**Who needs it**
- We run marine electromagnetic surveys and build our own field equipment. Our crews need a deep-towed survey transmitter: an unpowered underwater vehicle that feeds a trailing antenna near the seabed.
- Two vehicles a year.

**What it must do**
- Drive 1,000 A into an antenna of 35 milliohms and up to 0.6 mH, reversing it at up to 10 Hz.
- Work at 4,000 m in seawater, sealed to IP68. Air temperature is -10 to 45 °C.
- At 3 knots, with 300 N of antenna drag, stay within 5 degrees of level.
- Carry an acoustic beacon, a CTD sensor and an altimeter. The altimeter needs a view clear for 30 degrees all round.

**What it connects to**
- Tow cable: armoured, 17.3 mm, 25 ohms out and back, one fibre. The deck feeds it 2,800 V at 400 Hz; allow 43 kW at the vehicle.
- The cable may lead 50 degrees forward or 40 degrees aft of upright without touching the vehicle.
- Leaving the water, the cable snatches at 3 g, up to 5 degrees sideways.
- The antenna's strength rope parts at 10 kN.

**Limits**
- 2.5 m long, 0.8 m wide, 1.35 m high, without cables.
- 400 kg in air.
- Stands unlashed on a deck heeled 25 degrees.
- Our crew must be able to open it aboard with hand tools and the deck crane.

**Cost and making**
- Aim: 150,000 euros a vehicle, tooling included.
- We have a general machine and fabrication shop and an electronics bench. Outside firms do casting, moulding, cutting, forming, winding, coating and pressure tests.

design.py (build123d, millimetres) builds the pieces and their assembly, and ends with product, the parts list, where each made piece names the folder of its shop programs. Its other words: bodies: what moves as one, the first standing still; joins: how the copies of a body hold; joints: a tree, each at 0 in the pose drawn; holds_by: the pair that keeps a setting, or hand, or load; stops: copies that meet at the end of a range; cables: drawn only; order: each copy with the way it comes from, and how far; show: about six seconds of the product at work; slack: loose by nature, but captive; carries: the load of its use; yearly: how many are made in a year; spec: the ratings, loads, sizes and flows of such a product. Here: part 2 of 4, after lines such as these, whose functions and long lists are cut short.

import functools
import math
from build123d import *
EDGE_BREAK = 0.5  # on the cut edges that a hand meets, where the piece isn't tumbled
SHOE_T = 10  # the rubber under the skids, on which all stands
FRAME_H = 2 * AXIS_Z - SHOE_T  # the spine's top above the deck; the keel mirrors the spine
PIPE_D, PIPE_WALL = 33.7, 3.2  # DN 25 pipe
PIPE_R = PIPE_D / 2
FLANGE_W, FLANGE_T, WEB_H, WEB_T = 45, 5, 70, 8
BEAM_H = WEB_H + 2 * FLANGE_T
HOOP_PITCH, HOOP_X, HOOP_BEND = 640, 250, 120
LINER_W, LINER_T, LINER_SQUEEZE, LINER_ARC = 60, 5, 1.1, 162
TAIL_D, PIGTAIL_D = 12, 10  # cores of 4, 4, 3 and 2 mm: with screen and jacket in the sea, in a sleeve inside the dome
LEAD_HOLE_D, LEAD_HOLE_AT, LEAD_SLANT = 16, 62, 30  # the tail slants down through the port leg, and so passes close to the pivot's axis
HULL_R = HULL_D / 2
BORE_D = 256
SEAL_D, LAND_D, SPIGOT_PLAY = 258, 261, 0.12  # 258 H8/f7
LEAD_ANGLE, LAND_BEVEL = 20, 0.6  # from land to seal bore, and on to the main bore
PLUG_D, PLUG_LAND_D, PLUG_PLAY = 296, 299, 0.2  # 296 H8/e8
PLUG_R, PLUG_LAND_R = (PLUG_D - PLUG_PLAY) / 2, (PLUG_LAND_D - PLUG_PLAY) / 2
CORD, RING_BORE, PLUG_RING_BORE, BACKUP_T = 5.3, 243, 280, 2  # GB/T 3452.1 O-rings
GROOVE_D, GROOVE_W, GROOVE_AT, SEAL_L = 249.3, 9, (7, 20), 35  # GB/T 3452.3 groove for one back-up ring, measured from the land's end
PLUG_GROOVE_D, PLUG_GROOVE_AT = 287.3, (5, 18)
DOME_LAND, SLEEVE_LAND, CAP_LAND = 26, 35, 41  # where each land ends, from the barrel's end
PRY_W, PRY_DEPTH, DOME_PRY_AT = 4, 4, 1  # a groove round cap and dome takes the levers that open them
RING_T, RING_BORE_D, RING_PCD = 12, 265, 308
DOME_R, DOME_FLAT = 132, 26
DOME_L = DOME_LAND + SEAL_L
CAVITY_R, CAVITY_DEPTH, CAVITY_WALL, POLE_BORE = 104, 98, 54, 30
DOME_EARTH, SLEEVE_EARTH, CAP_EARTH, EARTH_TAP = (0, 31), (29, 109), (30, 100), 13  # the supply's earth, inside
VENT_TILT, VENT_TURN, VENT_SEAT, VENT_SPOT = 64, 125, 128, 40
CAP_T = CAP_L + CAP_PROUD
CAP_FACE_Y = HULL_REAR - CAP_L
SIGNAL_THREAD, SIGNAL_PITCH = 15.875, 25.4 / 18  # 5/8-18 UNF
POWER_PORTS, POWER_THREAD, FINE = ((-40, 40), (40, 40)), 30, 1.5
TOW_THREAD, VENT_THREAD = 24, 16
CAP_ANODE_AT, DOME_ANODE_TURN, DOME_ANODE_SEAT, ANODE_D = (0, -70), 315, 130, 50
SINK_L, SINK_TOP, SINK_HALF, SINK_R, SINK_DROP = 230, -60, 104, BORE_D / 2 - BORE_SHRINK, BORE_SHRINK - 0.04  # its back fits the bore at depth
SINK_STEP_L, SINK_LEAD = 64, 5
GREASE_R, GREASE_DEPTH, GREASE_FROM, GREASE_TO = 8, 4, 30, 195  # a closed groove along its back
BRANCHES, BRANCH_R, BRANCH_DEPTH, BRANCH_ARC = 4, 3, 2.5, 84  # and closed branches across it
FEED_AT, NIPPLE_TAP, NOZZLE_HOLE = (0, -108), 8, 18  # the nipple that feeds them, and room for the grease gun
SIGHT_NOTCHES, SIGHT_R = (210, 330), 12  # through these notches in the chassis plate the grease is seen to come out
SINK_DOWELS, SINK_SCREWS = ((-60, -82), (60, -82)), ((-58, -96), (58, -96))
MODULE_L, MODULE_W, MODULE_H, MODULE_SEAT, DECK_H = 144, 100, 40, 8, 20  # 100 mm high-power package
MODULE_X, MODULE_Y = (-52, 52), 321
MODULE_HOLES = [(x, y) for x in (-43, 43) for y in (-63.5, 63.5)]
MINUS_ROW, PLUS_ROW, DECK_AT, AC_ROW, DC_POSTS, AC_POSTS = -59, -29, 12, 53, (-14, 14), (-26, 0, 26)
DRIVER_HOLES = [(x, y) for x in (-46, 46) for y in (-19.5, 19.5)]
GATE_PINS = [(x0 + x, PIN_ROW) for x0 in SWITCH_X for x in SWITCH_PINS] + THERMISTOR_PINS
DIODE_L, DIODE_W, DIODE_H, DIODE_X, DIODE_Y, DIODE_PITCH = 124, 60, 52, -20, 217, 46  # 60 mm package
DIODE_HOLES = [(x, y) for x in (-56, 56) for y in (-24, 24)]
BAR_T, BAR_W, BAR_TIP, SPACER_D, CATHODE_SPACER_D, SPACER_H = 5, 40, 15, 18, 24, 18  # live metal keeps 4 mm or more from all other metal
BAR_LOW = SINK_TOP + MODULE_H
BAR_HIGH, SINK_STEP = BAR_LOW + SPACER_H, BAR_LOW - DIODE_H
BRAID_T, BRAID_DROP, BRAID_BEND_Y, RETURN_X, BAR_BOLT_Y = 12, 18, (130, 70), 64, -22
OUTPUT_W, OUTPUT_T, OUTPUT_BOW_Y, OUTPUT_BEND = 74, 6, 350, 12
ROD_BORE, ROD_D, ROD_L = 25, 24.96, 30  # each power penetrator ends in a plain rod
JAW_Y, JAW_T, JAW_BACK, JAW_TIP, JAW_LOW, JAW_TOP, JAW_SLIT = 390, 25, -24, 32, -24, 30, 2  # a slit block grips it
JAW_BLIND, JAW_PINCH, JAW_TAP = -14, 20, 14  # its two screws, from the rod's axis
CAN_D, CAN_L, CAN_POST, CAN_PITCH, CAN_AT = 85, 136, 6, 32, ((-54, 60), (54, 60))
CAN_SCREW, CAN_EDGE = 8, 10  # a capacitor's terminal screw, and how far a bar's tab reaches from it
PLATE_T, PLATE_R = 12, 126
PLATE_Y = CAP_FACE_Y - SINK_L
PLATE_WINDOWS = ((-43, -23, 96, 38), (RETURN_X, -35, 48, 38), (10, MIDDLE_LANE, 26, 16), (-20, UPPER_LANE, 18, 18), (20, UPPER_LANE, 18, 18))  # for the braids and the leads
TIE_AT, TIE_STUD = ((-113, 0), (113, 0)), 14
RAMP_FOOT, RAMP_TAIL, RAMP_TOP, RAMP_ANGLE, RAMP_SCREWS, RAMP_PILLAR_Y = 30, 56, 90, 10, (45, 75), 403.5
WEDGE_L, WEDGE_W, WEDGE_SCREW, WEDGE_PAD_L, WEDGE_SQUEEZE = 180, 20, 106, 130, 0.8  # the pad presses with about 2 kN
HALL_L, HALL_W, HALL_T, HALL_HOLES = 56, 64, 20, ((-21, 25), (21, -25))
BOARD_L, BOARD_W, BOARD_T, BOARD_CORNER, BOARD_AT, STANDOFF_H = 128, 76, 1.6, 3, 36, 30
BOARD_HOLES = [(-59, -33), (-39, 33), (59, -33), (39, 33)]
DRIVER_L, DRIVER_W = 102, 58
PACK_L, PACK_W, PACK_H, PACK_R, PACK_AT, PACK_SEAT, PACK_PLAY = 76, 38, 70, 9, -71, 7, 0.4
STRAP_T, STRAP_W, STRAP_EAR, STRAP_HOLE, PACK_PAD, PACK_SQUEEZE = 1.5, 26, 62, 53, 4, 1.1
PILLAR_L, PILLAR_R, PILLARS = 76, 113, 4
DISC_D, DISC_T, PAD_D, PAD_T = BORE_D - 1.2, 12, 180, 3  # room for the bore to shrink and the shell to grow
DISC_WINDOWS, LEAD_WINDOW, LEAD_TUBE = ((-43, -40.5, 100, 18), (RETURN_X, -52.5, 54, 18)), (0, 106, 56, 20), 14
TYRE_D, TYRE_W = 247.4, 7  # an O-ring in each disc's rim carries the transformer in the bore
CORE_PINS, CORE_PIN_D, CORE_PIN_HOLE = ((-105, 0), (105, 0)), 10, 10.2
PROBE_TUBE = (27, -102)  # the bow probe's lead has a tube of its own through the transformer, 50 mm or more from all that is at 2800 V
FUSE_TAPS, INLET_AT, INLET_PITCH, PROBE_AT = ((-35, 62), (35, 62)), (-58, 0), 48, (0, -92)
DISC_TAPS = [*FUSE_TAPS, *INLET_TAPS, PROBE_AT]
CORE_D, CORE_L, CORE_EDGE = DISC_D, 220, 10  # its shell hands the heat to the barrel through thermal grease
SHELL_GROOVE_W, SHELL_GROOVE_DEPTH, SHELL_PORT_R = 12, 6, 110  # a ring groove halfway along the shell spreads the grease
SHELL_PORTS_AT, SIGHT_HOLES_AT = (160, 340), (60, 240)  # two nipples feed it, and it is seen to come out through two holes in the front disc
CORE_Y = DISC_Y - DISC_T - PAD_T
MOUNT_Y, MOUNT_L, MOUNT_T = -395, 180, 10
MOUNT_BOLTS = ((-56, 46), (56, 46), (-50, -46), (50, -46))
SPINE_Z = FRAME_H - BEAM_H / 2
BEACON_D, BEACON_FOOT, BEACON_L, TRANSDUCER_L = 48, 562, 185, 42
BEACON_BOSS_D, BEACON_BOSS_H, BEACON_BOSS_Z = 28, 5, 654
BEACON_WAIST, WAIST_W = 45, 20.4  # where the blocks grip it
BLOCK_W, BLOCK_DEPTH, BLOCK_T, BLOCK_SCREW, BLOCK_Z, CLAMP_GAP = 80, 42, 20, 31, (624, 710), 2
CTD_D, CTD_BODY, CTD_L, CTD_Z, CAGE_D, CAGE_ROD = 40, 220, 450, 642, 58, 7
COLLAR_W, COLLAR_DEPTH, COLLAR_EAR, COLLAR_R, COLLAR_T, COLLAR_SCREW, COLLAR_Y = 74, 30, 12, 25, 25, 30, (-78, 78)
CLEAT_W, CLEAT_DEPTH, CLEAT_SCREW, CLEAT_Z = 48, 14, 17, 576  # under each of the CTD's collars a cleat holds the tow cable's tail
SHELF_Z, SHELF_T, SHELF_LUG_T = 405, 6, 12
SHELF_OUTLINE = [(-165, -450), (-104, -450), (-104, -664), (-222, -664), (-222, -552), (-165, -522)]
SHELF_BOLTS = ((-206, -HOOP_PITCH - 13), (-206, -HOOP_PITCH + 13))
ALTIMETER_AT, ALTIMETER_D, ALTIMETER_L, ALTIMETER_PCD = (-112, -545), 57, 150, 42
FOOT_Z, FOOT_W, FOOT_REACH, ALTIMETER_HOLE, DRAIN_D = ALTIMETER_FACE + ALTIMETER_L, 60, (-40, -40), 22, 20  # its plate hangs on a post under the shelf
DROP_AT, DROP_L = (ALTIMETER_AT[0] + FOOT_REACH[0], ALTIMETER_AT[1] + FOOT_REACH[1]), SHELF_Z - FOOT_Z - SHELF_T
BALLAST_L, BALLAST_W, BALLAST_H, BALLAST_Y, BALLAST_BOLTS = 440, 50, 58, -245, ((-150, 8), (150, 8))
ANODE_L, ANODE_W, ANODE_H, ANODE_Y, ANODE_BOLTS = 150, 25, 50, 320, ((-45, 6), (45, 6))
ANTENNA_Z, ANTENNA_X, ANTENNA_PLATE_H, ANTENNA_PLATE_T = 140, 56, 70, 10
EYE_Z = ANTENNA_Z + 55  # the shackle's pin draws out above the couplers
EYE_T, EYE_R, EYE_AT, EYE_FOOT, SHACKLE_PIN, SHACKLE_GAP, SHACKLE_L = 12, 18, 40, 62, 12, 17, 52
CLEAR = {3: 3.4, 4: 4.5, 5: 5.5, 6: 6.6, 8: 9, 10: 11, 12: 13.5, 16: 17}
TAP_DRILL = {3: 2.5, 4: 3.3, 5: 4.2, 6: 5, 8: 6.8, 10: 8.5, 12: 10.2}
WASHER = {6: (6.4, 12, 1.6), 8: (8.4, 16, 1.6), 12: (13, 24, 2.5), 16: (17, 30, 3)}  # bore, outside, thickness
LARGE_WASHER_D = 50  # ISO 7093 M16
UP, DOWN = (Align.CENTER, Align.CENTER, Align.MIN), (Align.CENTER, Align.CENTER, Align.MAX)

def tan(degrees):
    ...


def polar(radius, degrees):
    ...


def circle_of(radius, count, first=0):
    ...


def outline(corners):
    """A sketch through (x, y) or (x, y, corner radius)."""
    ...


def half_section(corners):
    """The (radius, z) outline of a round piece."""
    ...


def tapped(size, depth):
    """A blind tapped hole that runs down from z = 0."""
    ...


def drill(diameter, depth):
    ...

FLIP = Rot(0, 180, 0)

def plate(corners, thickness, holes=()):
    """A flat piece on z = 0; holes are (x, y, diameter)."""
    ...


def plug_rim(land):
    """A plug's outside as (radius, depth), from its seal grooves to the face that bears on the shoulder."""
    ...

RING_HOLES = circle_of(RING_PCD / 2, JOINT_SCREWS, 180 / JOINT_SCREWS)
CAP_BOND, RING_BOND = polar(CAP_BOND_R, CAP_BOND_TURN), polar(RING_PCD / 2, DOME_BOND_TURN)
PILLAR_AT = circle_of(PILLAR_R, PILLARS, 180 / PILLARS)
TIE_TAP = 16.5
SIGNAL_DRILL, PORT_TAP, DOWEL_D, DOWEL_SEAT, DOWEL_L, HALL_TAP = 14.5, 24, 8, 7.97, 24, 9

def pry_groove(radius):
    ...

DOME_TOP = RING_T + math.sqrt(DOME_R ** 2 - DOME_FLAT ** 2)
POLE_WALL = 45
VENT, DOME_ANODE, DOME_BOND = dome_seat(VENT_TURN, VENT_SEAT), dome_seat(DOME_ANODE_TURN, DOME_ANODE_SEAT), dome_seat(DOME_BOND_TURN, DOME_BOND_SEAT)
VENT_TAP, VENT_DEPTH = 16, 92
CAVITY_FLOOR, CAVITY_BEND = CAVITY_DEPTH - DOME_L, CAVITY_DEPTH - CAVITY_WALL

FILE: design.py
def make_bow_dome():
    """The barrel's end face lies on z = 0."""
    with BuildPart() as dome:
        with BuildSketch(Plane.XZ):
            with BuildLine():
                Polyline((DOME_R, RING_T), (DOME_R, 0), (PLUG_R, 0), *[(r, -z) for r, z in plug_rim(DOME_LAND)], (CAVITY_R, -DOME_L), (CAVITY_R, CAVITY_WALL - DOME_L))
                RadiusArc((CAVITY_R, CAVITY_WALL - DOME_L), (CAVITY_R - CAVITY_BEND, CAVITY_FLOOR), -CAVITY_BEND)
                Polyline((CAVITY_R - CAVITY_BEND, CAVITY_FLOOR), (POLE_BORE / 2, CAVITY_FLOOR), (POLE_BORE / 2, DOME_TOP - POLE_WALL), ((TOW_THREAD - FINE) / 2, DOME_TOP - POLE_WALL),
                         ((TOW_THREAD - FINE) / 2, DOME_TOP - PORT_TAP), (TOW_THREAD / 2, DOME_TOP - PORT_TAP), (TOW_THREAD / 2, DOME_TOP), (DOME_FLAT, DOME_TOP))
                RadiusArc((DOME_FLAT, DOME_TOP), (DOME_R, RING_T), DOME_R)
            make_face()
        revolve(axis=Axis.Z)
        with Locations((0, 0, DOME_PRY_AT)):
            add(pry_groove(DOME_R), mode=Mode.SUBTRACT)
        with Locations(VENT):
            Cylinder(VENT_SPOT / 2, DOME_R - VENT_SEAT + 1, align=UP, mode=Mode.SUBTRACT)
            drill(VENT_THREAD, VENT_TAP)
            drill(VENT_THREAD - FINE, VENT_DEPTH)
        with Locations(DOME_ANODE, DOME_BOND):
            Cylinder(ANODE_D / 2, DOME_R - DOME_ANODE_SEAT + 1, align=UP, mode=Mode.SUBTRACT)
        with Locations(DOME_ANODE):
            add(tapped(8, TIE_TAP), mode=Mode.SUBTRACT)
        with Locations(DOME_BOND, Pos(*DOME_EARTH, CAVITY_FLOOR) * FLIP):
            add(tapped(6, EARTH_TAP), mode=Mode.SUBTRACT)
    return dome.part


def make_retaining_ring():
    with BuildPart() as ring:
        with BuildSketch():
            Circle(HULL_R)
            Circle(RING_BORE_D / 2, mode=Mode.SUBTRACT)
        extrude(amount=RING_T)
        chamfer(ring.edges().filter_by(GeomType.CIRCLE), EDGE_BREAK)
        with Locations(*RING_HOLES, RING_BOND):
            Hole(CLEAR[6] / 2)
    return ring.part


def stretched_ring(groove):
    with BuildPart() as ring:
        Torus((groove + CORD) / 2, CORD / 2)
    return ring.part


def make_o_ring():
    return stretched_ring(GROOVE_D)


def make_end_o_ring():
    return stretched_ring(PLUG_GROOVE_D)


def tube(outside, bore, length):
    with BuildPart() as part:
        Cylinder(outside / 2, length, align=UP)
        Hole(bore / 2)
    return part.part


def make_backup_ring():
    return tube(SEAL_D, GROOVE_D, BACKUP_T)


def make_end_backup_ring():
    return tube(PLUG_D, PLUG_GROOVE_D, BACKUP_T)


def hexagon(flats, height, start=0):
    with BuildSketch(Plane.XY.offset(start)) as sketch:
        RegularPolygon(flats / 2, 6, major_radius=False)
    extrude(sketch.sketch, height)


PORT_THREAD_L = 20


def make_vent_plug():
    with BuildPart() as plug:
        revolve(half_section([(0, -12), (VENT_THREAD / 2, -12), (VENT_THREAD / 2, 0), (18, 0), (18, 6), (16, 8), (0, 8)]), Axis.Z)
        with Locations((0, 0, 8)):
            Box(40, 4, 4, align=DOWN, mode=Mode.SUBTRACT)
    return plug.part


def make_relief_valve():
    with BuildPart() as valve:
        revolve(half_section([(0, -12), (VENT_THREAD / 2, -12), (VENT_THREAD / 2, 0), (11, 0), (11, 26, 2), (0, 26)]), Axis.Z)
        hexagon(24, 10)
        with Locations(Plane.XZ.shift_origin((0, 0, 18))):
            Hole(2.5)
    return valve.part


TOW_TAIL, TOW_COUPLING, TOW_NOSE, TOW_PLUG_L, COUPLING_L = 100, 30, 40, 60, 12


def make_tow_penetrator():
    with BuildPart() as plug:
        revolve(half_section([(0, -TOW_TAIL), (10.5, -TOW_TAIL), (10.5, -PORT_THREAD_L), (TOW_THREAD / 2, -PORT_THREAD_L), (TOW_THREAD / 2, 0), (TOW_COUPLING / 2, 0), (TOW_COUPLING / 2, TOW_NOSE), (0, TOW_NOSE)]), Axis.Z)
        hexagon(41, 14)
    return plug.part


def screwed_plug(coupling, length, neck):
    """Its nut draws it onto the end of its socket, at z = 0."""
    r = coupling / 2
    with BuildPart() as plug:
        revolve(half_section([(0, 0), (r, 0), (r, -COUPLING_L), (r + 4, -COUPLING_L), (r + 4, 8), (r + 1, 8), (r + 1, length / 2), (neck / 2, length), (0, length)]), Axis.Z)
    return plug.part


def make_tow_plug():
    """It is made off on the tow cable's tail once that has been led through the fork."""
    return screwed_plug(TOW_COUPLING, TOW_PLUG_L, TAIL_D + 8)


POWER_PLUG_L = 70


def make_power_penetrator():
    bare, r = -CAP_T - HALL_T, ROD_D / 2
    with BuildPart() as plug:
        revolve(half_section([(0, bare - ROD_L), (r - 1, bare - ROD_L), (r, bare + 1 - ROD_L), (r, bare), (13.5, bare), (13.5, -PORT_THREAD_L), (POWER_THREAD / 2, -PORT_THREAD_L), (POWER_THREAD / 2, 0),
                              (20, 0), (20, 48), (13, POWER_PLUG_L), (0, POWER_PLUG_L)]), Axis.Z)
        hexagon(46, 14)
    return plug.part


SLEEVE_AT, LOCK_L, SIGNAL_PLUG_L = 66, 40, 122


def make_signal_connector():
    with BuildPart() as plug:
        revolve(half_section([(0, -CAP_T), (6, -CAP_T), (6, -PORT_THREAD_L), (SIGNAL_THREAD / 2, -PORT_THREAD_L), (SIGNAL_THREAD / 2, 0), (10, 0), (10, SLEEVE_AT + LOCK_L), (5, SIGNAL_PLUG_L), (0, SIGNAL_PLUG_L)]), Axis.Z)
        hexagon(24, 12)
    return plug.part


def make_locking_sleeve():
    with BuildPart() as sleeve:
        revolve(half_section([(10, 0), (14, 0), (15.5, 3), (15.5, LOCK_L - 6), (12, LOCK_L), (10, LOCK_L)]), Axis.Z)
    return sleeve.part


def make_cap_anode():
    with BuildPart() as anode:
        revolve(half_section([(0, -TIE_STUD), (4, -TIE_STUD), (4, 0), (ANODE_D / 2, 0), (ANODE_D / 2 - 3, 25, 4), (0, 25)]), Axis.Z)
    return anode.part


# ================================================================ power stage
def on_modules(posts, row):
    return [(x0 + x, MODULE_Y + row) for x0 in MODULE_X for x in posts]


MODULE_SCREWS = [(x0 + x, MODULE_Y + y, SINK_TOP) for x0 in MODULE_X for x, y in MODULE_HOLES] + [(DIODE_X + x, DIODE_Y + y, SINK_STEP) for x, y in DIODE_HOLES]
SINK_STUDS = [(0, RAMP_PILLAR_Y, SINK_TOP), (RETURN_X, DIODE_Y, SINK_STEP)]
MINUS_POSTS, PLUS_POSTS, OUTPUT_POSTS, CATHODE_X = on_modules(DC_POSTS, MINUS_ROW), on_modules(DC_POSTS, PLUS_ROW), on_modules(AC_POSTS, AC_ROW), DIODE_X + DIODE_PITCH
MODULE_TAP, SINK_TAP, SINK_DOWEL_HOLE = 14, 15.5, 9  # the sink floats on its dowels until the wedge seats it
SINK_NOSE_R, GREASE_AT = SINK_R - SINK_LEAD * tan(LEAD_ANGLE), GREASE_DEPTH - GREASE_R - SINK_R - SINK_DROP
BRANCH_AT = [GREASE_FROM + (GREASE_TO - GREASE_FROM) * k / (BRANCHES - 1) for k in range(BRANCHES)]
BRANCH_SWING, FEED_L = SINK_R - BRANCH_DEPTH + BRANCH_R, SINK_L - GREASE_TO + 13
FEED_Z, FEED_D = SINK_L - FEED_L + 3, 4  # the cross hole from the feed to the groove


def grease_branch():
    """The room of one branch, about the axis of the sink's back."""
    first = 270 - BRANCH_ARC / 2
    with BuildPart() as branch:
        with BuildSketch(Plane.XZ.rotated((0, 0, first))):
            with Locations((BRANCH_SWING, 0)):
                Circle(BRANCH_R)
        revolve(axis=Axis.Z, revolution_arc=BRANCH_ARC)
        with PolarLocations(BRANCH_SWING, 2, first, 2 * BRANCH_ARC):
            Sphere(BRANCH_R, rotation=(90, 0, 0))
    return branch.part


def make_heat_sink():
    """Its rear end lies on z = 0, and its back on the barrel's bore. It is copper, as it passes 3.6 kW.

    Once the wedge has seated it, about 25 ml of thermal grease (3 W/mK) are pumped in, until a bead stands along both its edges. It has 35 mm at most to spread.
    The film settles to 0.1 to 0.3 mm, and costs 3 to 7 K.
    """
    with BuildPart() as sink:
        with BuildSketch(Plane.XZ.offset(SINK_DROP)):
            add(outline([(0, 0), (SINK_R, 0), (SINK_R, SINK_L - SINK_LEAD), (SINK_NOSE_R, SINK_L), (0, SINK_L)]))
        revolve(axis=Axis((0, -SINK_DROP, 0), (0, 0, 1)))
        with Locations((0, SINK_TOP)):
            Box(2 * SINK_HALF, SINK_R, SINK_L, align=(Align.CENTER, Align.MAX, Align.MIN), mode=Mode.INTERSECT)
        with Locations((0, SINK_STEP, SINK_L)):
            Box(2 * SINK_R, SINK_R, SINK_STEP_L, align=(Align.CENTER, Align.MIN, Align.MAX), mode=Mode.SUBTRACT)
        with Locations((0, GREASE_AT, GREASE_FROM)):
            Cylinder(GREASE_R, GREASE_TO - GREASE_FROM, align=UP, mode=Mode.SUBTRACT)
        with Locations((0, GREASE_AT, GREASE_FROM), (0, GREASE_AT, GREASE_TO)):
            Sphere(GREASE_R, mode=Mode.SUBTRACT)
        with Locations(*[(0, -SINK_DROP, z) for z in BRANCH_AT]):
            add(grease_branch(), mode=Mode.SUBTRACT)
        with Locations((*FEED_AT, SINK_L)):
            drill(6, NIPPLE_TAP)
            drill(TAP_DRILL[6], FEED_L)
        with Locations(Plane((*FEED_AT, FEED_Z), z_dir=(0, 1, 0))):
            drill(FEED_D, SINK_R)
        for places, size, depth in ((MODULE_SCREWS, 6, MODULE_TAP), (SINK_STUDS, 8, TIE_TAP)):
            with Locations(*[Plane((x, w, CAP_FACE_Y - y), z_dir=(0, 1, 0)) for x, y, w in places]):
                add(tapped(size, depth), mode=Mode.SUBTRACT)
        with Locations(*[(x, y, SINK_L) for x, y in SINK_SCREWS]):
            add(tapped(8, SINK_TAP), mode=Mode.SUBTRACT)
        with Locations(*[Pos(*at) * FLIP for at in SINK_DOWELS]):
            drill(SINK_DOWEL_HOLE, DOWEL_L / 2 + 2)
    return sink.part


NIPPLE_THREAD = 5.5  # DIN 71412 A, M6 x 1


def make_grease_nipple():
    with BuildPart() as nipple:
        revolve(half_section([(0, -NIPPLE_THREAD), (3, -NIPPLE_THREAD), (3, 3), (2.2, 6), (3.25, 8), (2, 10.5), (0, 10.5)]), Axis.Z)
        hexagon(7, 3)
        Hole(1)
    return nipple.part


DC_TERMINALS, AC_TERMINALS = [(x, y) for x in DC_POSTS for y in (MINUS_ROW, PLUS_ROW)], [(x, AC_ROW) for x in AC_POSTS]
DIODE_TERMINALS, DECK_POSTS = [(k * DIODE_PITCH, 0) for k in (-1, 0, 1)], [(x, DECK_AT + y) for x, y in DRIVER_HOLES]
TERMINAL_TAP = 16


def make_diode_module():
    with BuildPart() as module:
        Box(DIODE_L, DIODE_W, MODULE_SEAT, align=UP)
        Box(98, DIODE_W, 42, align=UP)
        Box(DIODE_L, 34, 42, align=UP)
        with Locations(*DIODE_HOLES):
            Hole(CLEAR[6] / 2)
        with Locations(*[(x, y, DIODE_H) for x, y in DIODE_TERMINALS]):
            Box(26, 26, DIODE_H, align=DOWN)
            drill(10, TERMINAL_TAP)
    return module.part


def make_igbt_module():
    with BuildPart() as module:
        Box(MODULE_W, MODULE_L, MODULE_SEAT, align=UP)
        Box(MODULE_W, 112, DECK_H - 4, align=UP)
        Box(72, MODULE_L, DECK_H - 4, align=UP)
        with Locations(*MODULE_HOLES):
            Hole(CLEAR[6] / 2)
        with Locations(*[(x, y, MODULE_H) for x, y in DC_TERMINALS + AC_TERMINALS]):
            Box(20, 20, MODULE_H, align=DOWN)
            drill(8, TERMINAL_TAP)
        with Locations(*[(x, y, DECK_H) for x, y in DECK_POSTS]):
            Cylinder(3.5, DECK_H, align=DOWN)
            drill(3, 9)
        with Locations(*[(x, DECK_AT + y) for x, y in GATE_PINS]):
            Cylinder(0.55, DECK_H + 3.5, align=UP)
    return module.part


def board(length, width, holes):
    x, y = length / 2, width / 2
    return plate([(*at, BOARD_CORNER) for at in ((-x, -y), (x, -y), (x, y), (-x, y))], BOARD_T, holes)


GATE_HOLE, BOARD_HOLE = 1.3, 3.2


def make_driver_board():
    return board(DRIVER_L, DRIVER_W, [(*at, BOARD_HOLE) for at in DRIVER_HOLES] + [(*at, GATE_HOLE) for at in GATE_PINS])


def make_control_board():
    return board(BOARD_L, BOARD_W, [(*at, BOARD_HOLE) for at in BOARD_HOLES])


def make_measuring_board():
    return board(BOARD_L, BOARD_W, [(*at, BOARD_HOLE) for at in BOARD_HOLES])


def make_bar_spacer():
    return tube(SPACER_D, CLEAR[8], SPACER_H)


def make_cathode_spacer():
    return tube(CATHODE_SPACER_D, CLEAR[10], SPACER_H)


INSULATOR_H = BAR_LOW - BRAID_T - SINK_STEP


def make_insulator():
    with BuildPart() as post:
        Cylinder(4, TIE_STUD, align=DOWN)
        hexagon(32, INSULATOR_H)
        with Locations((0, 0, INSULATOR_H)):
            drill(10, TERMINAL_TAP)
    return post.part


def knee(corner, first, second, thickness, width):
    """The quarter bend of a strip, inside radius one thickness: corner is its axis's start, the strip turns from first to second, and width runs along first x second."""
    plane = Plane(corner, x_dir=first, z_dir=Vector(first).cross(Vector(second)))
    with BuildPart() as bend:
        with BuildSketch(plane):
            Circle(2 * thickness)
            Circle(thickness, mode=Mode.SUBTRACT)
            Rectangle(2 * thickness, 2 * thickness, align=(Align.MIN, Align.MIN), mode=Mode.INTERSECT)
        extrude(amount=width)
    return bend.part


def upright(y):
    """The (x, w) plane at y; what is drawn on it grows forward."""
    return Plane((0, y, 0), x_dir=(1, 0, 0), z_dir=(0, -1, 0))


def braid(line, width, thickness, bend):
    """Flat copper braid along (y, z) corners."""
    with BuildPart() as strap:
        with BuildLine(Plane.YZ):
            FilletPolyline(*line, radius=bend)
        with BuildSketch(Plane.XZ.offset(-line[0][0])):
            with Locations((0, line[0][1])):
                Rectangle(width, thickness)
        sweep()
    return strap.part


def make_transformer_braid():
    """Its crank takes up what the sea and the heat move between transformer and modules."""
    high, low = BRAID_T / 2, BRAID_T / 2 - BRAID_DROP
    with BuildPart() as strap:
        add(braid([(DIODE_Y + BAR_TIP, high), (BRAID_BEND_Y[0], high), (BRAID_BEND_Y[1], low), (BAR_BOLT_Y - BAR_TIP, low)], BAR_W, BRAID_T, 60))
        with Locations((0, DIODE_Y), (0, BAR_BOLT_Y)):
            Hole(CLEAR[10] / 2)
    return strap.part


JAW_OUTLINE = [(JAW_BACK, JAW_LOW, 4), (JAW_TIP, JAW_LOW, 4), (JAW_TIP, JAW_TOP), (JAW_BACK, JAW_TOP)]


def make_rod_clamp():
    """It grips the rod over 1900 mm2, and the braid lies on its top over 1250 mm2. No screw pulls on the rod or turns it."""
    with BuildPart() as clamp:
        add(plate(JAW_OUTLINE, JAW_T, [(0, 0, ROD_BORE)]))
        Box(JAW_TIP, JAW_SLIT, JAW_T, align=(Align.MIN, Align.CENTER, Align.MIN), mode=Mode.SUBTRACT)
        with Locations(Plane((JAW_BLIND, JAW_TOP, JAW_T / 2), z_dir=(0, 1, 0))):
            add(tapped(8, JAW_TAP), mode=Mode.SUBTRACT)
        with Locations(Plane((JAW_PINCH, JAW_TOP, JAW_T / 2), z_dir=(0, 1, 0))):
            drill(CLEAR[8], JAW_TOP)
            drill(8, JAW_TOP - JAW_LOW)
    return clamp.part


def jaw_screw(port, at):
    """The (x, y, w) where a screw of a rod clamp bears on its braid; each clamp's slit lies outboard."""
    x, w = port
    return math.copysign(abs(x) + at, x), JAW_Y - JAW_T / 2, w + JAW_TOP + OUTPUT_T


def output_braid(module_x, port):
    """Its bow lets the heat sink move against the stern cap."""
    low, high = BAR_LOW + OUTPUT_T / 2, port[1] + JAW_TOP + OUTPUT_T / 2
    with BuildPart() as strap:
        add(braid([(MODULE_Y + AC_ROW + 11, low), (OUTPUT_BOW_Y, low), (OUTPUT_BOW_Y, high), (JAW_Y, high)], OUTPUT_W, OUTPUT_T, OUTPUT_BEND))
        with Locations(*[(at, MODULE_Y + AC_ROW, BAR_LOW + OUTPUT_T) for at in AC_POSTS], *[Pos(-module_x, 0) * Pos(jaw_screw(port, at)) for at in (JAW_BLIND, JAW_PINCH)]):
            drill(CLEAR[8], OUTPUT_T)
    return strap.part


def make_starboard_output_braid():
    return output_braid(MODULE_X[0], POWER_PORTS[0])


def make_port_output_braid():
    return output_braid(MODULE_X[1], POWER_PORTS[1])


LINK_Y = PLATE_Y + CAN_L + CAN_POST + BAR_T
LINK_ROOT, CAN_W = LINK_Y - 2 * BAR_T, CAN_AT[1][1]
CAN_PLUS, CAN_MINUS = CAN_AT[1][0] - CAN_PITCH / 2, CAN_AT[1][0] + CAN_PITCH / 2
PLUS_ARM, PLUS_EDGES, PLUS_END, MINUS_ARM, MINUS_EDGES = (CAN_PLUS - CAN_EDGE, CAN_PLUS + CAN_EDGE), (274, 306), 78, (82, 98), (238, 276)
JOG_Y, JOG_L = 258, 22  # the plus bar's tongue crosses the minus row in the middle, 8 mm clear of its screws, which stay open to a key


def tongue(x, edge):
    """The corners of a bar's tongue, which reaches forward to the rectifier's row."""
    return [(x - BAR_W / 2, edge, 3), (x - BAR_W / 2, DIODE_Y - BAR_TIP, 6), (x + BAR_W / 2, DIODE_Y - BAR_TIP, 6), (x + BAR_W / 2, edge, 3)]


def jogged_tongue(x, edge):
    """The same for a tongue that leaves the middle of its bar, and then steps aside to x."""
    half, inner = BAR_W / 2, JOG_Y - BAR_W * math.tan(math.atan2(x, JOG_L) / 2)
    return [(-half, edge, 3), (-half, inner, 10), (x - half, inner - JOG_L, 10), *tongue(x, edge)[1:3], (x + half, JOG_Y - JOG_L, 10), (half, JOG_Y, 10), (half, edge, 3)]


def both_sides(port):
    return [*port, *[(-x, *rest) for x, *rest in reversed(port)]]


PLUS_BAR = dict(
    foot=jogged_tongue(CATHODE_X, PLUS_EDGES[0]) + both_sides([(PLUS_END, PLUS_EDGES[0], 6), (PLUS_END, PLUS_EDGES[1], 6), (PLUS_ARM[1], PLUS_EDGES[1], 3), (PLUS_ARM[1], LINK_ROOT),
                                                              (PLUS_ARM[0], LINK_ROOT), (PLUS_ARM[0], PLUS_EDGES[1], 3)]),
    tab=[(PLUS_ARM[0], BAR_HIGH + 2 * BAR_T), (PLUS_ARM[0], CAN_W + CAN_EDGE, 4), (PLUS_ARM[1], CAN_W + CAN_EDGE, 4), (PLUS_ARM[1], BAR_HIGH + 2 * BAR_T)],
    level=BAR_HIGH, holes=[(CATHODE_X, DIODE_Y, CLEAR[10]), *[(*at, CLEAR[8]) for at in PLUS_POSTS]], post=CAN_PLUS)
MINUS_BAR = dict(
    foot=tongue(RETURN_X, MINUS_EDGES[0]) + both_sides([(MINUS_ARM[1], MINUS_EDGES[0], 6), (MINUS_ARM[1], LINK_ROOT), (MINUS_ARM[0], LINK_ROOT), (MINUS_ARM[0], MINUS_EDGES[1], 3)]),
    tab=[(MINUS_ARM[0], BAR_LOW + 2 * BAR_T), (MINUS_ARM[0], 2, 20), (CAN_MINUS - CAN_EDGE, CAN_W - 4, 10), (CAN_MINUS - CAN_EDGE, CAN_W + CAN_EDGE, 4), (CAN_MINUS + CAN_EDGE, CAN_W + CAN_EDGE, 4),
         (MINUS_ARM[1], 6, 20), (MINUS_ARM[1], BAR_LOW + 2 * BAR_T)],
    level=BAR_LOW, holes=[(RETURN_X, DIODE_Y, CLEAR[10]), *[(*at, CLEAR[8]) for at in MINUS_POSTS]], post=CAN_MINUS)


def link_bar(foot, tab, level, holes, post):
    """A foot on w = level across both modules, and on each side a tab bent up to a capacitor's terminal at x = post."""
    left, right = tab[0][0], tab[-1][0]
    with BuildPart() as bar:
        extrude(upright(LINK_Y) * outline(tab), BAR_T)
        with Locations(upright(LINK_Y - BAR_T).location * Pos(post, CAN_W)):
            drill(CLEAR[CAN_SCREW], BAR_T)
        add(knee((left, LINK_ROOT, level + 2 * BAR_T), (0, 0, -1), (0, 1, 0), BAR_T, right - left))
        mirror(about=Plane.YZ)
        with Locations((0, 0, level)):
            add(plate(foot, BAR_T, holes))
    return bar.part


def make_plus_bar():
    return link_bar(**PLUS_BAR)


def make_minus_bar():
    return link_bar(**MINUS_BAR)


CAN_STUD, CAN_NUT_SEAT, CAN_TAP = 16, 28, 15


def make_capacitor():
    """Three short windings lie in parallel in its can, which keeps its loss low."""
    with BuildPart() as can:
        revolve(half_section([(0, CAN_STUD), (6, CAN_STUD), (6, 0), (CAN_D / 2, 0, 3), (CAN_D / 2, -CAN_L, 3), (0, -CAN_L)]), Axis.Z)
        with Locations(*[Pos(x, 0, -CAN_L - CAN_POST) * FLIP for x in (-CAN_PITCH / 2, CAN_PITCH / 2)]):
            Cylinder(7.5, CAN_POST, align=DOWN)
            drill(CAN_SCREW, CAN_TAP)
    return can.part


BLEED_D, BLEED_FROM, BLEED_TO, BLEED_LUG = 7, 12, 40, 0.8


def make_bleed_resistor():
    """Potted on a ring lug, so that the thin lead behind it can carry no fault current."""
    with BuildPart() as resistor:
        with BuildSketch():
            Circle(WASHER[8][1] / 2)
            Rectangle(BLEED_FROM + 4, BLEED_D - 2, align=(Align.MAX, Align.CENTER))
        extrude(amount=BLEED_LUG)
        Hole(WASHER[8][0] / 2)
        with BuildSketch(Plane.YZ.offset(-BLEED_TO)):
            with Locations((0, BLEED_D / 2 + BLEED_LUG / 4)):
                Circle(BLEED_D / 2)
        extrude(amount=BLEED_TO - BLEED_FROM)
    return resistor.part


HALL_SEAT = 5


def make_current_sensor():
    with BuildPart() as sensor:
        with BuildSketch():
            RectangleRounded(HALL_L, HALL_W, 5)
            RectangleRounded(30, 34, 3, mode=Mode.SUBTRACT)
        extrude(amount=HALL_T)
        with Locations(*[(x, y, HALL_T) for x, y in HALL_HOLES]):
            CounterBoreHole(CLEAR[4] / 2, 4.5, HALL_T - HALL_SEAT)
    return sensor.part


STACK_AT = [(x, BOARD_AT + y) for x, y in BOARD_HOLES]
STRAP_SCREWS = [(x, PACK_AT) for x in (-STRAP_HOLE, STRAP_HOLE)]
CHASSIS_SCREWS = [*SINK_SCREWS, *[(0, w) for w in RAMP_SCREWS], *TIE_AT]
WEDGE_HOLE = (0, WEDGE_SCREW - 1, 11)  # room for the slack wedge to drop 2 mm
PLATE_HOLES = [*[(*at, CLEAR[12]) for at in CAN_AT], *[(*at, CLEAR[8]) for at in CHASSIS_SCREWS], WEDGE_HOLE, (*FEED_AT, NOZZLE_HOLE)]
PLATE_TAPS = [*[(*at, 3) for at in STACK_AT], *[(*at, 4) for at in STRAP_SCREWS]]


def make_chassis_plate():
    """Laminate, which keeps the sink's heat from battery and boards."""
    with BuildPart() as chassis:
        with BuildSketch():
            Circle(PLATE_R)
            with Locations(*[polar(PLATE_R, angle) for angle in SIGHT_NOTCHES]):
                Circle(SIGHT_R, mode=Mode.SUBTRACT)
            for x, w, width, height in PLATE_WINDOWS:
                with Locations((x, w)):
                    RectangleRounded(width, height, 6, mode=Mode.SUBTRACT)
            for x, w, diameter in PLATE_HOLES + PLATE_TAPS:
                with Locations((x, w)):
                    Circle(diameter / 2, mode=Mode.SUBTRACT)
        extrude(amount=PLATE_T)
        with BuildSketch(Plane.XY.offset(PLATE_T)):
            with Locations((0, PACK_AT)):
                RectangleRounded(PACK_L + 2 * PACK_PLAY, PACK_W + 2 * PACK_PLAY, PACK_R)
            with Locations(*CAN_AT):
                Circle(CAN_NUT_SEAT / 2)
        extrude(amount=-PACK_SEAT, mode=Mode.SUBTRACT)
    return chassis.part


WEDGE_TOP, WEDGE_TAP = BORE_D / 2 - LINER_T + WEDGE_SQUEEZE, 29
WEDGE_END, RAMP_END = PLATE_Y + WEDGE_L, CAP_FACE_Y - 3


def make_wedge_ramp():
    """It bridges the modules from chassis plate to pillar, and hands the wedge's push to both ends of the heat sink."""
    with BuildPart() as ramp:
        extrude(outline([(PLATE_Y, RAMP_FOOT), (RAMP_END, RAMP_FOOT), (RAMP_END, RAMP_TAIL), (PLATE_Y + (RAMP_TOP - RAMP_TAIL) / tan(RAMP_ANGLE), RAMP_TAIL, 10), (PLATE_Y, RAMP_TOP)]), WEDGE_W / 2, both=True)
        with Locations(*[Plane((PLATE_Y, w, 0), z_dir=(-1, 0, 0)) for w in RAMP_SCREWS]):
            add(tapped(8, SINK_TAP), mode=Mode.SUBTRACT)
        with Locations(Plane((RAMP_PILLAR_Y, RAMP_TAIL, 0), z_dir=(0, 1, 0))):
            Hole(CLEAR[8] / 2)
    return ramp.part


def make_sink_wedge():
    """Its screw draws it 12 mm up the ramp and onto the chassis plate; the pad then presses on the bore, opposite the middle of the heat sink."""
    with BuildPart() as wedge:
        extrude(outline([(PLATE_Y, RAMP_TOP), (WEDGE_END, RAMP_TOP - WEDGE_L * tan(RAMP_ANGLE), 2), (WEDGE_END, WEDGE_TOP), (PLATE_Y, WEDGE_TOP)]), WEDGE_W / 2, both=True)
        with Locations(Plane((PLATE_Y, WEDGE_SCREW, 0), z_dir=(-1, 0, 0))):
            add(tapped(8, WEDGE_TAP), mode=Mode.SUBTRACT)
    return wedge.part


def make_wedge_pad():
    """It gives when the sea shrinks the bore."""
    x = WEDGE_W / 2
    return plate([(-x, -WEDGE_PAD_L, 3), (x, -WEDGE_PAD_L, 3), (x, 0, 3), (-x, 0, 3)], LINER_T)


TIE_FLATS, STUD_RELIEF_D, STUD_RELIEF_W = 16, 6.2, 2.5


def spacer_bar(length):
    """Hexagon bar with an M8 stud below z = 0 and a tapped hole in its other end."""
    with BuildPart() as bar:
        revolve(half_section([(0, -TIE_STUD), (3, -TIE_STUD), (4, 1 - TIE_STUD), (4, -STUD_RELIEF_W), (STUD_RELIEF_D / 2, -STUD_RELIEF_W), (STUD_RELIEF_D / 2, 0), (0, 0)]), Axis.Z)
        hexagon(TIE_FLATS, length)
        with Locations((0, 0, length)):
            add(tapped(8, TIE_TAP), mode=Mode.SUBTRACT)
    return bar.part


def make_chassis_rail():
    return spacer_bar(SINK_L)


def make_ramp_pillar():
    return spacer_bar(RAMP_FOOT - SINK_TOP)


def make_transformer_pillar():
    return spacer_bar(PILLAR_L)


STANDOFF_STUD = 8

def make_standoff():
    with BuildPart() as post:
        Cylinder(1.5, STANDOFF_STUD, align=DOWN)
        hexagon(5.5, STANDOFF_H)
        with Locations((0, 0, STANDOFF_H)):
            drill(3, 9)
    return post.part


MODEM_L, MODEM_W, MODEM_H = 84, 52, 20


def make_fibre_modem():
    with BuildPart() as modem:
        add(board(BOARD_L, BOARD_W, [(*at, BOARD_HOLE) for at in BOARD_HOLES]))
        with BuildSketch(Plane.XY.offset(BOARD_T)):
            RectangleRounded(MODEM_L, MODEM_W, 3)
        extrude(amount=MODEM_H)
        with Locations((-20, 0, BOARD_T + MODEM_H)):
            Cylinder(4.5, 12, align=UP)
    return modem.part


def make_battery():
    with BuildPart() as pack:
        with BuildSketch():
            RectangleRounded(PACK_L, PACK_W, PACK_R)
        extrude(amount=PACK_H)
    return pack.part


PACK_GIVE = PACK_PAD - PACK_SQUEEZE
STRAP_X, STRAP_Z = PACK_L / 2 + 0.5, PACK_H - PACK_SEAT + 2 * PACK_GIVE


def make_battery_strap():
    t = STRAP_T
    half = [(STRAP_EAR, 0), (STRAP_EAR, t), (STRAP_X + t, t, t), (STRAP_X + t, STRAP_Z + t, 2 * t)]
    back = [(STRAP_X, STRAP_Z, t), (STRAP_X, 0, 2 * t)]
    with BuildPart() as strap:
        extrude(Plane.XZ * outline([*half, *[(-x, *rest) for x, *rest in half[::-1] + back[::-1]], *back]), STRAP_W / 2, both=True)
        with Locations((-STRAP_HOLE, 0), (STRAP_HOLE, 0)):
            Hole(CLEAR[4] / 2)
    return strap.part


def make_battery_pad():
    x, y = PACK_L / 2 - 6, STRAP_W / 2
    return plate([(-x, -y, 2), (x, -y, 2), (x, y, 2), (-x, y, 2)], PACK_PAD)


# ================================================================ transformer
SINK_HEAD_D = 18  # countersink for ISO 10642 M8
SHELL_PORTS, SIGHT_HOLES = ([polar(SHELL_PORT_R, angle) for angle in angles] for angles in (SHELL_PORTS_AT, SIGHT_HOLES_AT))
DISC_HOLES = [(0, 0, CLEAR[16]), (*PROBE_TUBE, LEAD_TUBE), *[(*at, CORE_PIN_HOLE) for at in CORE_PINS], *[(*at, NOZZLE_HOLE) for at in SHELL_PORTS + SIGHT_HOLES]]


def make_transformer_disc():
    """Laminate, so that discs, tie rod and barrel form no shorted turn."""
    with BuildPart() as disc:
        with BuildSketch():
            Circle(DISC_D / 2)
            for x, w, length, width in (*DISC_WINDOWS, LEAD_WINDOW):
                with Locations((x, w)):
                    SlotOverall(length, width, mode=Mode.SUBTRACT)
            with Locations(*DISC_TAPS):
                Circle(2, mode=Mode.SUBTRACT)
            for x, w, diameter in DISC_HOLES:
                with Locations((x, w)):
                    Circle(diameter / 2, mode=Mode.SUBTRACT)
        extrude(amount=DISC_T)
        with Locations((0, 0, (DISC_T - TYRE_W) / 2)):
            add(tube(BORE_D, TYRE_D, TYRE_W), mode=Mode.SUBTRACT)
        with Locations(*[(x, y, DISC_T) for x, y in PILLAR_AT]):
            CounterSinkHole(CLEAR[8] / 2, SINK_HEAD_D / 2, counter_sink_angle=90)
    return disc.part


def make_disc_ring():
    return stretched_ring(TYRE_D)


def make_transformer_pad():
    with BuildPart() as pad:
        with BuildSketch():
            Circle(PAD_D / 2)
            Circle(CLEAR[16] / 2, mode=Mode.SUBTRACT)
            for x, w, length, width in DISC_WINDOWS:
                with Locations((x + math.copysign(10, x), w)):
                    SlotOverall(length + 20, width, mode=Mode.SUBTRACT)
        extrude(amount=PAD_T)
    return pad.part


BRAID_SEATS = ((DIODE_X - DIODE_PITCH, BAR_LOW), (DIODE_X, BAR_LOW), (RETURN_X, BAR_LOW - BRAID_T))
SECONDARY = [(x, w - BRAID_DROP) for x, w in BRAID_SEATS]  # the top of each tab: both ends and the centre tap
PRIMARY = [(x, w) for x, w, *_ in DISC_WINDOWS]
PRIMARY_L = 22


def make_transformer():
    """Its eye is potted flush, so that the tie rod's washers press the discs onto solid resin, with 3.5 MPa, and bend nothing.

    Once the fore barrel is on, about 0.2 l of thermal grease (3 W/mK) are pumped in, until it shows in both sight holes; the air leaves by the discs' windows. The film passes 0.9 kW with 1 K.
    Thermistor and cut-out lie on the secondary, and the earth screen stands between them and the 2800 V winding.
    """
    eye, floor = CLEAR[16] / 2, CORE_D / 2 - SHELL_GROOVE_DEPTH
    near, far = (CORE_L - SHELL_GROOVE_W) / 2, (CORE_L + SHELL_GROOVE_W) / 2
    with BuildPart() as core:
        revolve(half_section([(eye, 0), (CORE_D / 2, 0, CORE_EDGE), (CORE_D / 2, near), (floor, near), (floor, far), (CORE_D / 2, far), (CORE_D / 2, CORE_L, CORE_EDGE), (eye, CORE_L)]), Axis.Z)
        with Locations(LEAD_WINDOW[:2], PROBE_TUBE):
            Hole(LEAD_TUBE / 2)
        for x, w in SHELL_PORTS:
            with Locations((x, w, CORE_L)):
                drill(6, NIPPLE_TAP)
                drill(TAP_DRILL[6], CORE_L - near)
            with Locations(Plane((x, w, CORE_L / 2), z_dir=(-x, -w, 0))):
                drill(FEED_D, CORE_D / 2 - SHELL_PORT_R)
        with Locations(*[(x, w, CORE_L / 2) for x, w in CORE_PINS]):
            Cylinder(CORE_PIN_D / 2, CORE_L + 2 * (PAD_T + DISC_T - 2))
        for x, w in SECONDARY:
            with Locations((x, w - BAR_T / 2, 10)):
                Box(BAR_W, BAR_T, BAR_BOLT_Y - CORE_Y + 28, align=DOWN)
            with Locations(Plane((x, w, CORE_Y - BAR_BOLT_Y), z_dir=(0, 1, 0))):
                drill(CLEAR[10], BAR_T)
        with Locations(*[(x, w, CORE_L) for x, w in PRIMARY]):
            Cylinder(7, PRIMARY_L, align=UP)
    return core.part


TIE_ROD_L = 300


def make_tie_rod():
    with BuildPart() as rod:
        Cylinder(8, TIE_ROD_L, align=DOWN)
    return rod.part


def make_tie_washer():
    bore, _, thickness = WASHER[16]
    return tube(LARGE_WASHER_D, bore, thickness)


FUSE_L, FUSE_H, FUSE_BASE, FUSE_BASE_W, CARTRIDGE_D, CARTRIDGE_L = 136, 32, 5, 40, 20, 127
FUSE_CLIP_L, FUSE_CLIP_W, CARTRIDGE_AT, FUSE_SCREW_AT = 14, 24, -8, 13
COVER_T, COVER_GAP, COVER_FLANGE, COVER_SLOT = 2, 1, (90, 12), (6, 25)
FUSE_X, FUSE_HOLES = (FUSE_L - FUSE_CLIP_L) / 2, [(x, FUSE_SCREW_AT) for x, _ in FUSE_TAPS]


def make_fuse_holder():
    with BuildPart() as holder:
        Box(FUSE_L, FUSE_BASE_W, FUSE_BASE, align=UP)
        with Locations((0, CARTRIDGE_AT, FUSE_BASE)):
            with Locations((-FUSE_X, 0), (FUSE_X, 0)):
                Box(FUSE_CLIP_L, FUSE_CLIP_W, FUSE_H - FUSE_BASE, align=UP)
            with Locations((0, 0, 14)):
                Cylinder(CARTRIDGE_D / 2, CARTRIDGE_L, rotation=(0, 90, 0))
        with Locations(*FUSE_HOLES):
            Hole(CLEAR[4] / 2)
    return holder.part


def make_fuse_cover():
    """It shuts fuse and clips in against the disc, and drops over their two leads, which leave downward."""
    room = Vector(FUSE_L + 2 * COVER_GAP, FUSE_CLIP_W + 2 * COVER_GAP, FUSE_H + COVER_GAP)
    with BuildPart() as cover:
        with Locations((0, CARTRIDGE_AT)):
            Box(room.X + 2 * COVER_T, room.Y + 2 * COVER_T, room.Z + COVER_T, align=UP)
            Box(*room, align=UP, mode=Mode.SUBTRACT)
            with Locations((-FUSE_X, 0), (FUSE_X, 0)):
                Box(COVER_SLOT[0], room.Y, COVER_SLOT[1], align=(Align.CENTER, Align.MAX, Align.MIN), mode=Mode.SUBTRACT)
        Box(room.X, FUSE_BASE_W, FUSE_BASE, align=UP, mode=Mode.SUBTRACT)
        with Locations((0, FUSE_SCREW_AT, FUSE_BASE)):
            Box(*COVER_FLANGE, COVER_T, align=UP)
        with Locations(*FUSE_HOLES):
            Hole(CLEAR[4] / 2)
    return cover.part


CHARGER_L, CHARGER_W, CHARGER_H, CHARGER_BASE, CHARGER_FOOT = 58, 40, 21, 3, 84


def make_charger():
    with BuildPart() as charger:
        Box(CHARGER_FOOT, CHARGER_W, CHARGER_BASE, align=UP)
        Box(CHARGER_L, CHARGER_W, CHARGER_H, align=UP)
        with Locations(*[(x, 0) for x, _ in FUSE_TAPS]):
            Hole(CLEAR[4] / 2)
    return charger.part


INLET_D, INLET_H, INLET_BASE, INLET_PLUG_L = 24, 32, 3, 20


def make_inlet_socket():
    with BuildPart() as socket:
        with BuildSketch():
            RectangleRounded(INLET_PITCH + 12, INLET_D + 6, 5)
        extrude(amount=INLET_BASE)
        Cylinder(INLET_D / 2, INLET_H, align=UP)
        with Locations((-INLET_PITCH / 2, 0), (INLET_PITCH / 2, 0)):
            Hole(CLEAR[4] / 2)
    return socket.part


def make_inlet_plug():
    return screwed_plug(INLET_D, INLET_PLUG_L, PIGTAIL_D + 6)


PROBE_T = 3


def make_leak_probe():
    """It reaches down to 3 mm above the bottom of the bore."""
    return plate([(-14, -33, 2), (14, -33, 2), (14, 8, 2), (-14, 8, 2)], PROBE_T, [(0, 0, CLEAR[4])])


# ================================================================ outside fittings
BLOCK_SCREWS = [(y, z - SPINE_Z) for z in BLOCK_Z for y in (-BLOCK_SCREW, BLOCK_SCREW)]
COLLAR_SCREWS = [(y, CTD_Z - SPINE_Z + z) for y in COLLAR_Y for z in (-COLLAR_SCREW, COLLAR_SCREW)]
CLEAT_SCREWS = [(y, CLEAT_Z - SPINE_Z + z) for y in COLLAR_Y for z in (-CLEAT_SCREW, CLEAT_SCREW)]
MOUNT_LOW = -60


def make_beacon_plate():
    x, top = MOUNT_L / 2 - 4, BLOCK_Z[1] + BLOCK_T / 2 - SPINE_Z
    corners = [(-x, MOUNT_LOW, 8), (x, MOUNT_LOW, 8), (x, -MOUNT_LOW, 8), (BLOCK_W / 2 + 4, top, 8), (-BLOCK_W / 2 - 4, top, 8), (-x, -MOUNT_LOW, 8)]
    return plate(corners, MOUNT_T, [*[(*at, CLEAR[10]) for at in MOUNT_BOLTS], *[(*at, 6) for at in BLOCK_SCREWS]])


def make_ctd_plate():
    x, ear, top = MOUNT_L / 2 + 4, MOUNT_L / 2 - 48, CTD_Z - SPINE_Z + COLLAR_W / 2 + 2
    corners = [(-x, MOUNT_LOW, 8), (x, MOUNT_LOW, 8), (x, top, 8), (ear, top, 8), (ear, BEAM_H / 2, 8), (-ear, BEAM_H / 2, 8), (-ear, top, 8), (-x, top, 8)]
    return plate(corners, MOUNT_T, [*[(*at, 10) for at in MOUNT_BOLTS], *[(*at, 6) for at in COLLAR_SCREWS + CLEAT_SCREWS]])


def clamp_half(bore, width, depth, thickness, screw, corner):
    """Half of a split clamp; the bore's axis is z, and the screws run along y."""
    x, low = width / 2, CLAMP_GAP / 2
    with BuildPart() as half:
        extrude(outline([(-x, low), (x, low), (x, low + depth, corner), (-x, low + depth, corner)]), thickness / 2, both=True)
        Hole(bore / 2)
        with Locations(*[Plane.XZ.shift_origin((at, 0, 0)) for at in (-screw, screw)]):
            Hole(CLEAR[6] / 2)
    return half.part


def make_beacon_block():
    return clamp_half(BEACON_WAIST, BLOCK_W, BLOCK_DEPTH, BLOCK_T, BLOCK_SCREW, 3)


def make_ctd_cradle():
    return clamp_half(CTD_D, COLLAR_W, COLLAR_DEPTH, COLLAR_T, COLLAR_SCREW, 3)


def make_cleat_half():
    return clamp_half(LEAD_HOLE_D, CLEAT_W, CLEAT_DEPTH, COLLAR_T, CLEAT_SCREW, 3)


def make_ctd_cap():
    with BuildPart() as cap:
        with BuildSketch() as section:
            Circle(COLLAR_R)
            RectangleRounded(COLLAR_W, CLAMP_GAP + 2 * COLLAR_EAR, 1)
            fillet(section.vertices().filter_by(lambda v: abs(v.X) < COLLAR_R), 3.5)
            Circle(CTD_D / 2, mode=Mode.SUBTRACT)
            split(bisect_by=Plane.ZX.offset(CLAMP_GAP / 2))
        extrude(amount=COLLAR_T / 2, both=True)
        with Locations(*[Plane.XZ.shift_origin((at, 0, 0)) for at in (-COLLAR_SCREW, COLLAR_SCREW)]):
            Hole(CLEAR[6] / 2)
    return cap.part


def make_beacon():
    r, waist = BEACON_D / 2, BEACON_WAIST / 2
    waists = [(radius, z - BEACON_FOOT + way * WAIST_W / 2) for z in BLOCK_Z for radius, way in ((r, -1), (waist, -1), (waist, 1), (r, 1))]
    with BuildPart() as beacon:
        revolve(half_section([(0, 0), (r + 3, 0, 3), (r + 3, 16), (r + 1, 18), (r + 3, 20), (r + 3, 36), (r, 39), *waists, (r, BEACON_L), (0, BEACON_L)]), Axis.Z)
        with Locations(Plane((-r - BEACON_BOSS_H, 0, BEACON_BOSS_Z - BEACON_FOOT), z_dir=(-1, 0, 0))):
            Cylinder(BEACON_BOSS_D / 2, r, align=DOWN)
            drill(BEACON_BOSS_D / 2, 2)
    return beacon.part


def make_beacon_transducer():
    with BuildPart() as head:
        revolve(half_section([(0, 0), (BEACON_D / 2 + 1, 0), (BEACON_D / 2 + 1, TRANSDUCER_L, 4), (0, TRANSDUCER_L)]), Axis.Z)
    return head.part


CTD_PLUG = (36, 8, 38)  # its socket's height, and from where and how far the plug lies along the body


def make_ctd():
    with BuildPart() as ctd:
        Cylinder(CTD_D / 2, CTD_BODY)
        for end in (Location(), FLIP):
            with Locations(end):
                with Locations((0, 0, CTD_BODY / 2)):
                    Cylinder(CAGE_D / 2, 8, align=DOWN)
                    with PolarLocations((CAGE_D - CAGE_ROD) / 2 - 0.5, 4, 45):
                        Cylinder(CAGE_ROD / 2, (CTD_L - CTD_BODY) / 2 - 3, align=UP)
                with Locations((0, 0, CTD_L / 2 - 7)):
                    add(tube(CAGE_D, CAGE_D - 2 * CAGE_ROD - 3, 7))
        with Locations((0, 0, CTD_BODY / 2)):
            Cylinder(8, 95, align=UP)
        with Locations((0, 0, -CTD_BODY / 2)):
            Cylinder(10, 70, align=DOWN)
        with Locations(Plane((0, 0, CTD_PLUG[2] + 10), z_dir=(0, 1, 0))):
            Cylinder(9, CTD_PLUG[0] + 9, align=UP)
        with Locations((0, CTD_PLUG[0], CTD_PLUG[1])):
            Cylinder(7, CTD_PLUG[2], align=UP)
    return ctd.part


ALTIMETER_SCREWS = circle_of(ALTIMETER_PCD / 2, 3, 90)


def make_altimeter_shelf():
    x0, y0 = DROP_AT
    holes = [(0, 0, DRAIN_D), *[(x - x0, y - y0, CLEAR[8]) for x, y in SHELF_BOLTS]]
    return plate([(x - x0, y - y0, 4) for x, y in SHELF_OUTLINE], SHELF_T, holes)


def make_altimeter_post():
    return tube(PIPE_D, PIPE_D - 2 * PIPE_WALL, DROP_L)


def make_altimeter_plate():
    with BuildPart() as foot:
        with BuildSketch():
            SlotCenterPoint(Vector(FOOT_REACH) / 2, FOOT_REACH, FOOT_W)
            Circle(ALTIMETER_HOLE / 2, mode=Mode.SUBTRACT)
            with Locations(FOOT_REACH):
                Circle(DRAIN_D / 2, mode=Mode.SUBTRACT)
        extrude(amount=SHELF_T)
        with Locations(*ALTIMETER_SCREWS):
            Hole(CLEAR[5] / 2)
    return foot.part


def make_shelf_lug():
    reach, half = SHELF_BOLTS[0][0] + HOOP_X + 14, 25
    with BuildPart() as lug:
        extrude(outline([(8, -half, 3), (reach, -half, 5), (reach, half, 5), (8, half, 3)]), SHELF_LUG_T)
        Hole(PIPE_R)
        with Locations(*[(x + HOOP_X, y + HOOP_PITCH) for x, y in SHELF_BOLTS]):
            Hole(4)
    return lug.part


ALTIMETER_PLUG = 40


def make_altimeter():
    r = ALTIMETER_D / 2
    with BuildPart() as altimeter:
        revolve(half_section([(0, -ALTIMETER_L), (r, -ALTIMETER_L, 4), (r, 0), (9, 0), (9, ALTIMETER_PLUG), (0, ALTIMETER_PLUG)]), Axis.Z)
        with Locations(*ALTIMETER_SCREWS):
            drill(5, 13)
    return altimeter.part


def keel_block(length, height, thickness, bolts, size):
    x, y = length / 2, height / 2
    with BuildPart() as block:
        add(plate([(-x, -y, 8), (x, -y, 8), (x, y, 8), (-x, y, 8)], thickness, [(*at, CLEAR[size]) for at in bolts]))
        fillet(block.faces().sort_by(Axis.Z)[-1].outer_wire().edges(), 5)
    return block.part


def make_ballast():
    return keel_block(BALLAST_L, BALLAST_H, BALLAST_W, BALLAST_BOLTS, 12)


def make_frame_anode():
    return keel_block(ANODE_L, ANODE_H, ANODE_W, ANODE_BOLTS, 10)


ANTENNA_THREAD = 24


def make_antenna_plate():
    x, y, top = ANTENNA_X + 30, ANTENNA_PLATE_H / 2, EYE_Z - ANTENNA_Z + EYE_FOOT / 2 + 6
    return plate(both_sides([(x, -y, 20), (x, y, 20), (FLANGE_W / 2, top, 8)]), ANTENNA_PLATE_T, [(at, 0, ANTENNA_THREAD) for at in (-ANTENNA_X, ANTENNA_X)])


def make_antenna_eye():
    touch = math.degrees(math.atan2(EYE_FOOT / 2, -EYE_AT) - math.acos(EYE_R / math.hypot(EYE_FOOT / 2, EYE_AT)))
    with BuildPart() as eye:
        with BuildSketch():
            with BuildLine():
                crown = CenterArc((0, 0), EYE_R, -touch, 2 * touch)
                Polyline(crown @ 1, (-EYE_AT, EYE_FOOT / 2), (-EYE_AT, -EYE_FOOT / 2), crown @ 0)
            make_face()
        extrude(amount=EYE_T)
        Hole(CLEAR[12] / 2)
    return eye.part


COUPLER_L, COUPLER_TAIL = 80, 30


def make_antenna_coupler():
    with BuildPart() as coupler:
        revolve(half_section([(0, -COUPLER_TAIL), (10.5, -COUPLER_TAIL), (10.5, -14), (ANTENNA_THREAD / 2, -14), (ANTENNA_THREAD / 2, 0), (17, 0), (17, 55), (12, COUPLER_L), (0, COUPLER_L)]), Axis.Z)
        hexagon(36, 12)
    return coupler.part


SHACKLE_BAR, SHACKLE_THREAD, MOUSE_AT = 10, 10, 8
SHACKLE_HALF = SHACKLE_GAP / 2 + SHACKLE_BAR


def make_shackle():
    """A dee shackle with its pin along z and its bow toward +x."""
    z = (SHACKLE_GAP + SHACKLE_BAR) / 2
    with BuildPart() as shackle:
        with BuildLine(Plane.XZ):
            Line((0, -z), (SHACKLE_L - z, -z))
            ThreePointArc((SHACKLE_L - z, -z), (SHACKLE_L, 0), (SHACKLE_L - z, z))
            Line((SHACKLE_L - z, z), (0, z))
        with BuildSketch(Plane((0, 0, -z), z_dir=(1, 0, 0))):
            Circle(SHACKLE_BAR / 2 - 0.2)
        sweep()
        with Locations((0, 0, -z), (0, 0, z)):
            Cylinder(12, SHACKLE_BAR)
        Hole(SHACKLE_THREAD / 2)
        Cylinder(SHACKLE_PIN / 2 + 0.1, 2 * SHACKLE_HALF, align=UP, mode=Mode.SUBTRACT)
    return shackle.part


def make_shackle_pin():
    with BuildPart() as pin:
        Cylinder(SHACKLE_THREAD / 2, 2 * SHACKLE_HALF, align=DOWN)
        Cylinder(SHACKLE_PIN / 2, 2 * SHACKLE_HALF - SHACKLE_BAR, align=DOWN)
        Cylinder(SHACKLE_PIN / 2, 3, align=UP)
        with Locations((0, 0, 2)):
            Box(14, 6, 10, align=UP)
        with Locations(Plane.XZ.shift_origin((0, 0, MOUSE_AT))):
            Hole(2)
    return pin.part


CLIP_W, CLIP_T, CLIP_GRIP, TIE_BORE = 12, 1.5, 9, 10
CLIP_X, CLIP_RISE = FLANGE_W / 2 - CLIP_GRIP + 1, (FLANGE_T + TIE_BORE) / 2 + CLIP_T + 0.5
KEEL_CLIP_X, KEEL_CLIP_Z, KEEL_CLIP_Y = (FLANGE_W + TIE_BORE) / 2 + CLIP_T + 0.5, SHOE_T + BEAM_H - FLANGE_T / 2, (440, 140, -140, -355)  # the altimeter's lead passes outside the chocks
CLIP_Z, CLIP_Y = FRAME_H - BEAM_H + FLANGE_T / 2, (70, 270, 470)  # the CTD's lead follows the spine's lower flange on the port side
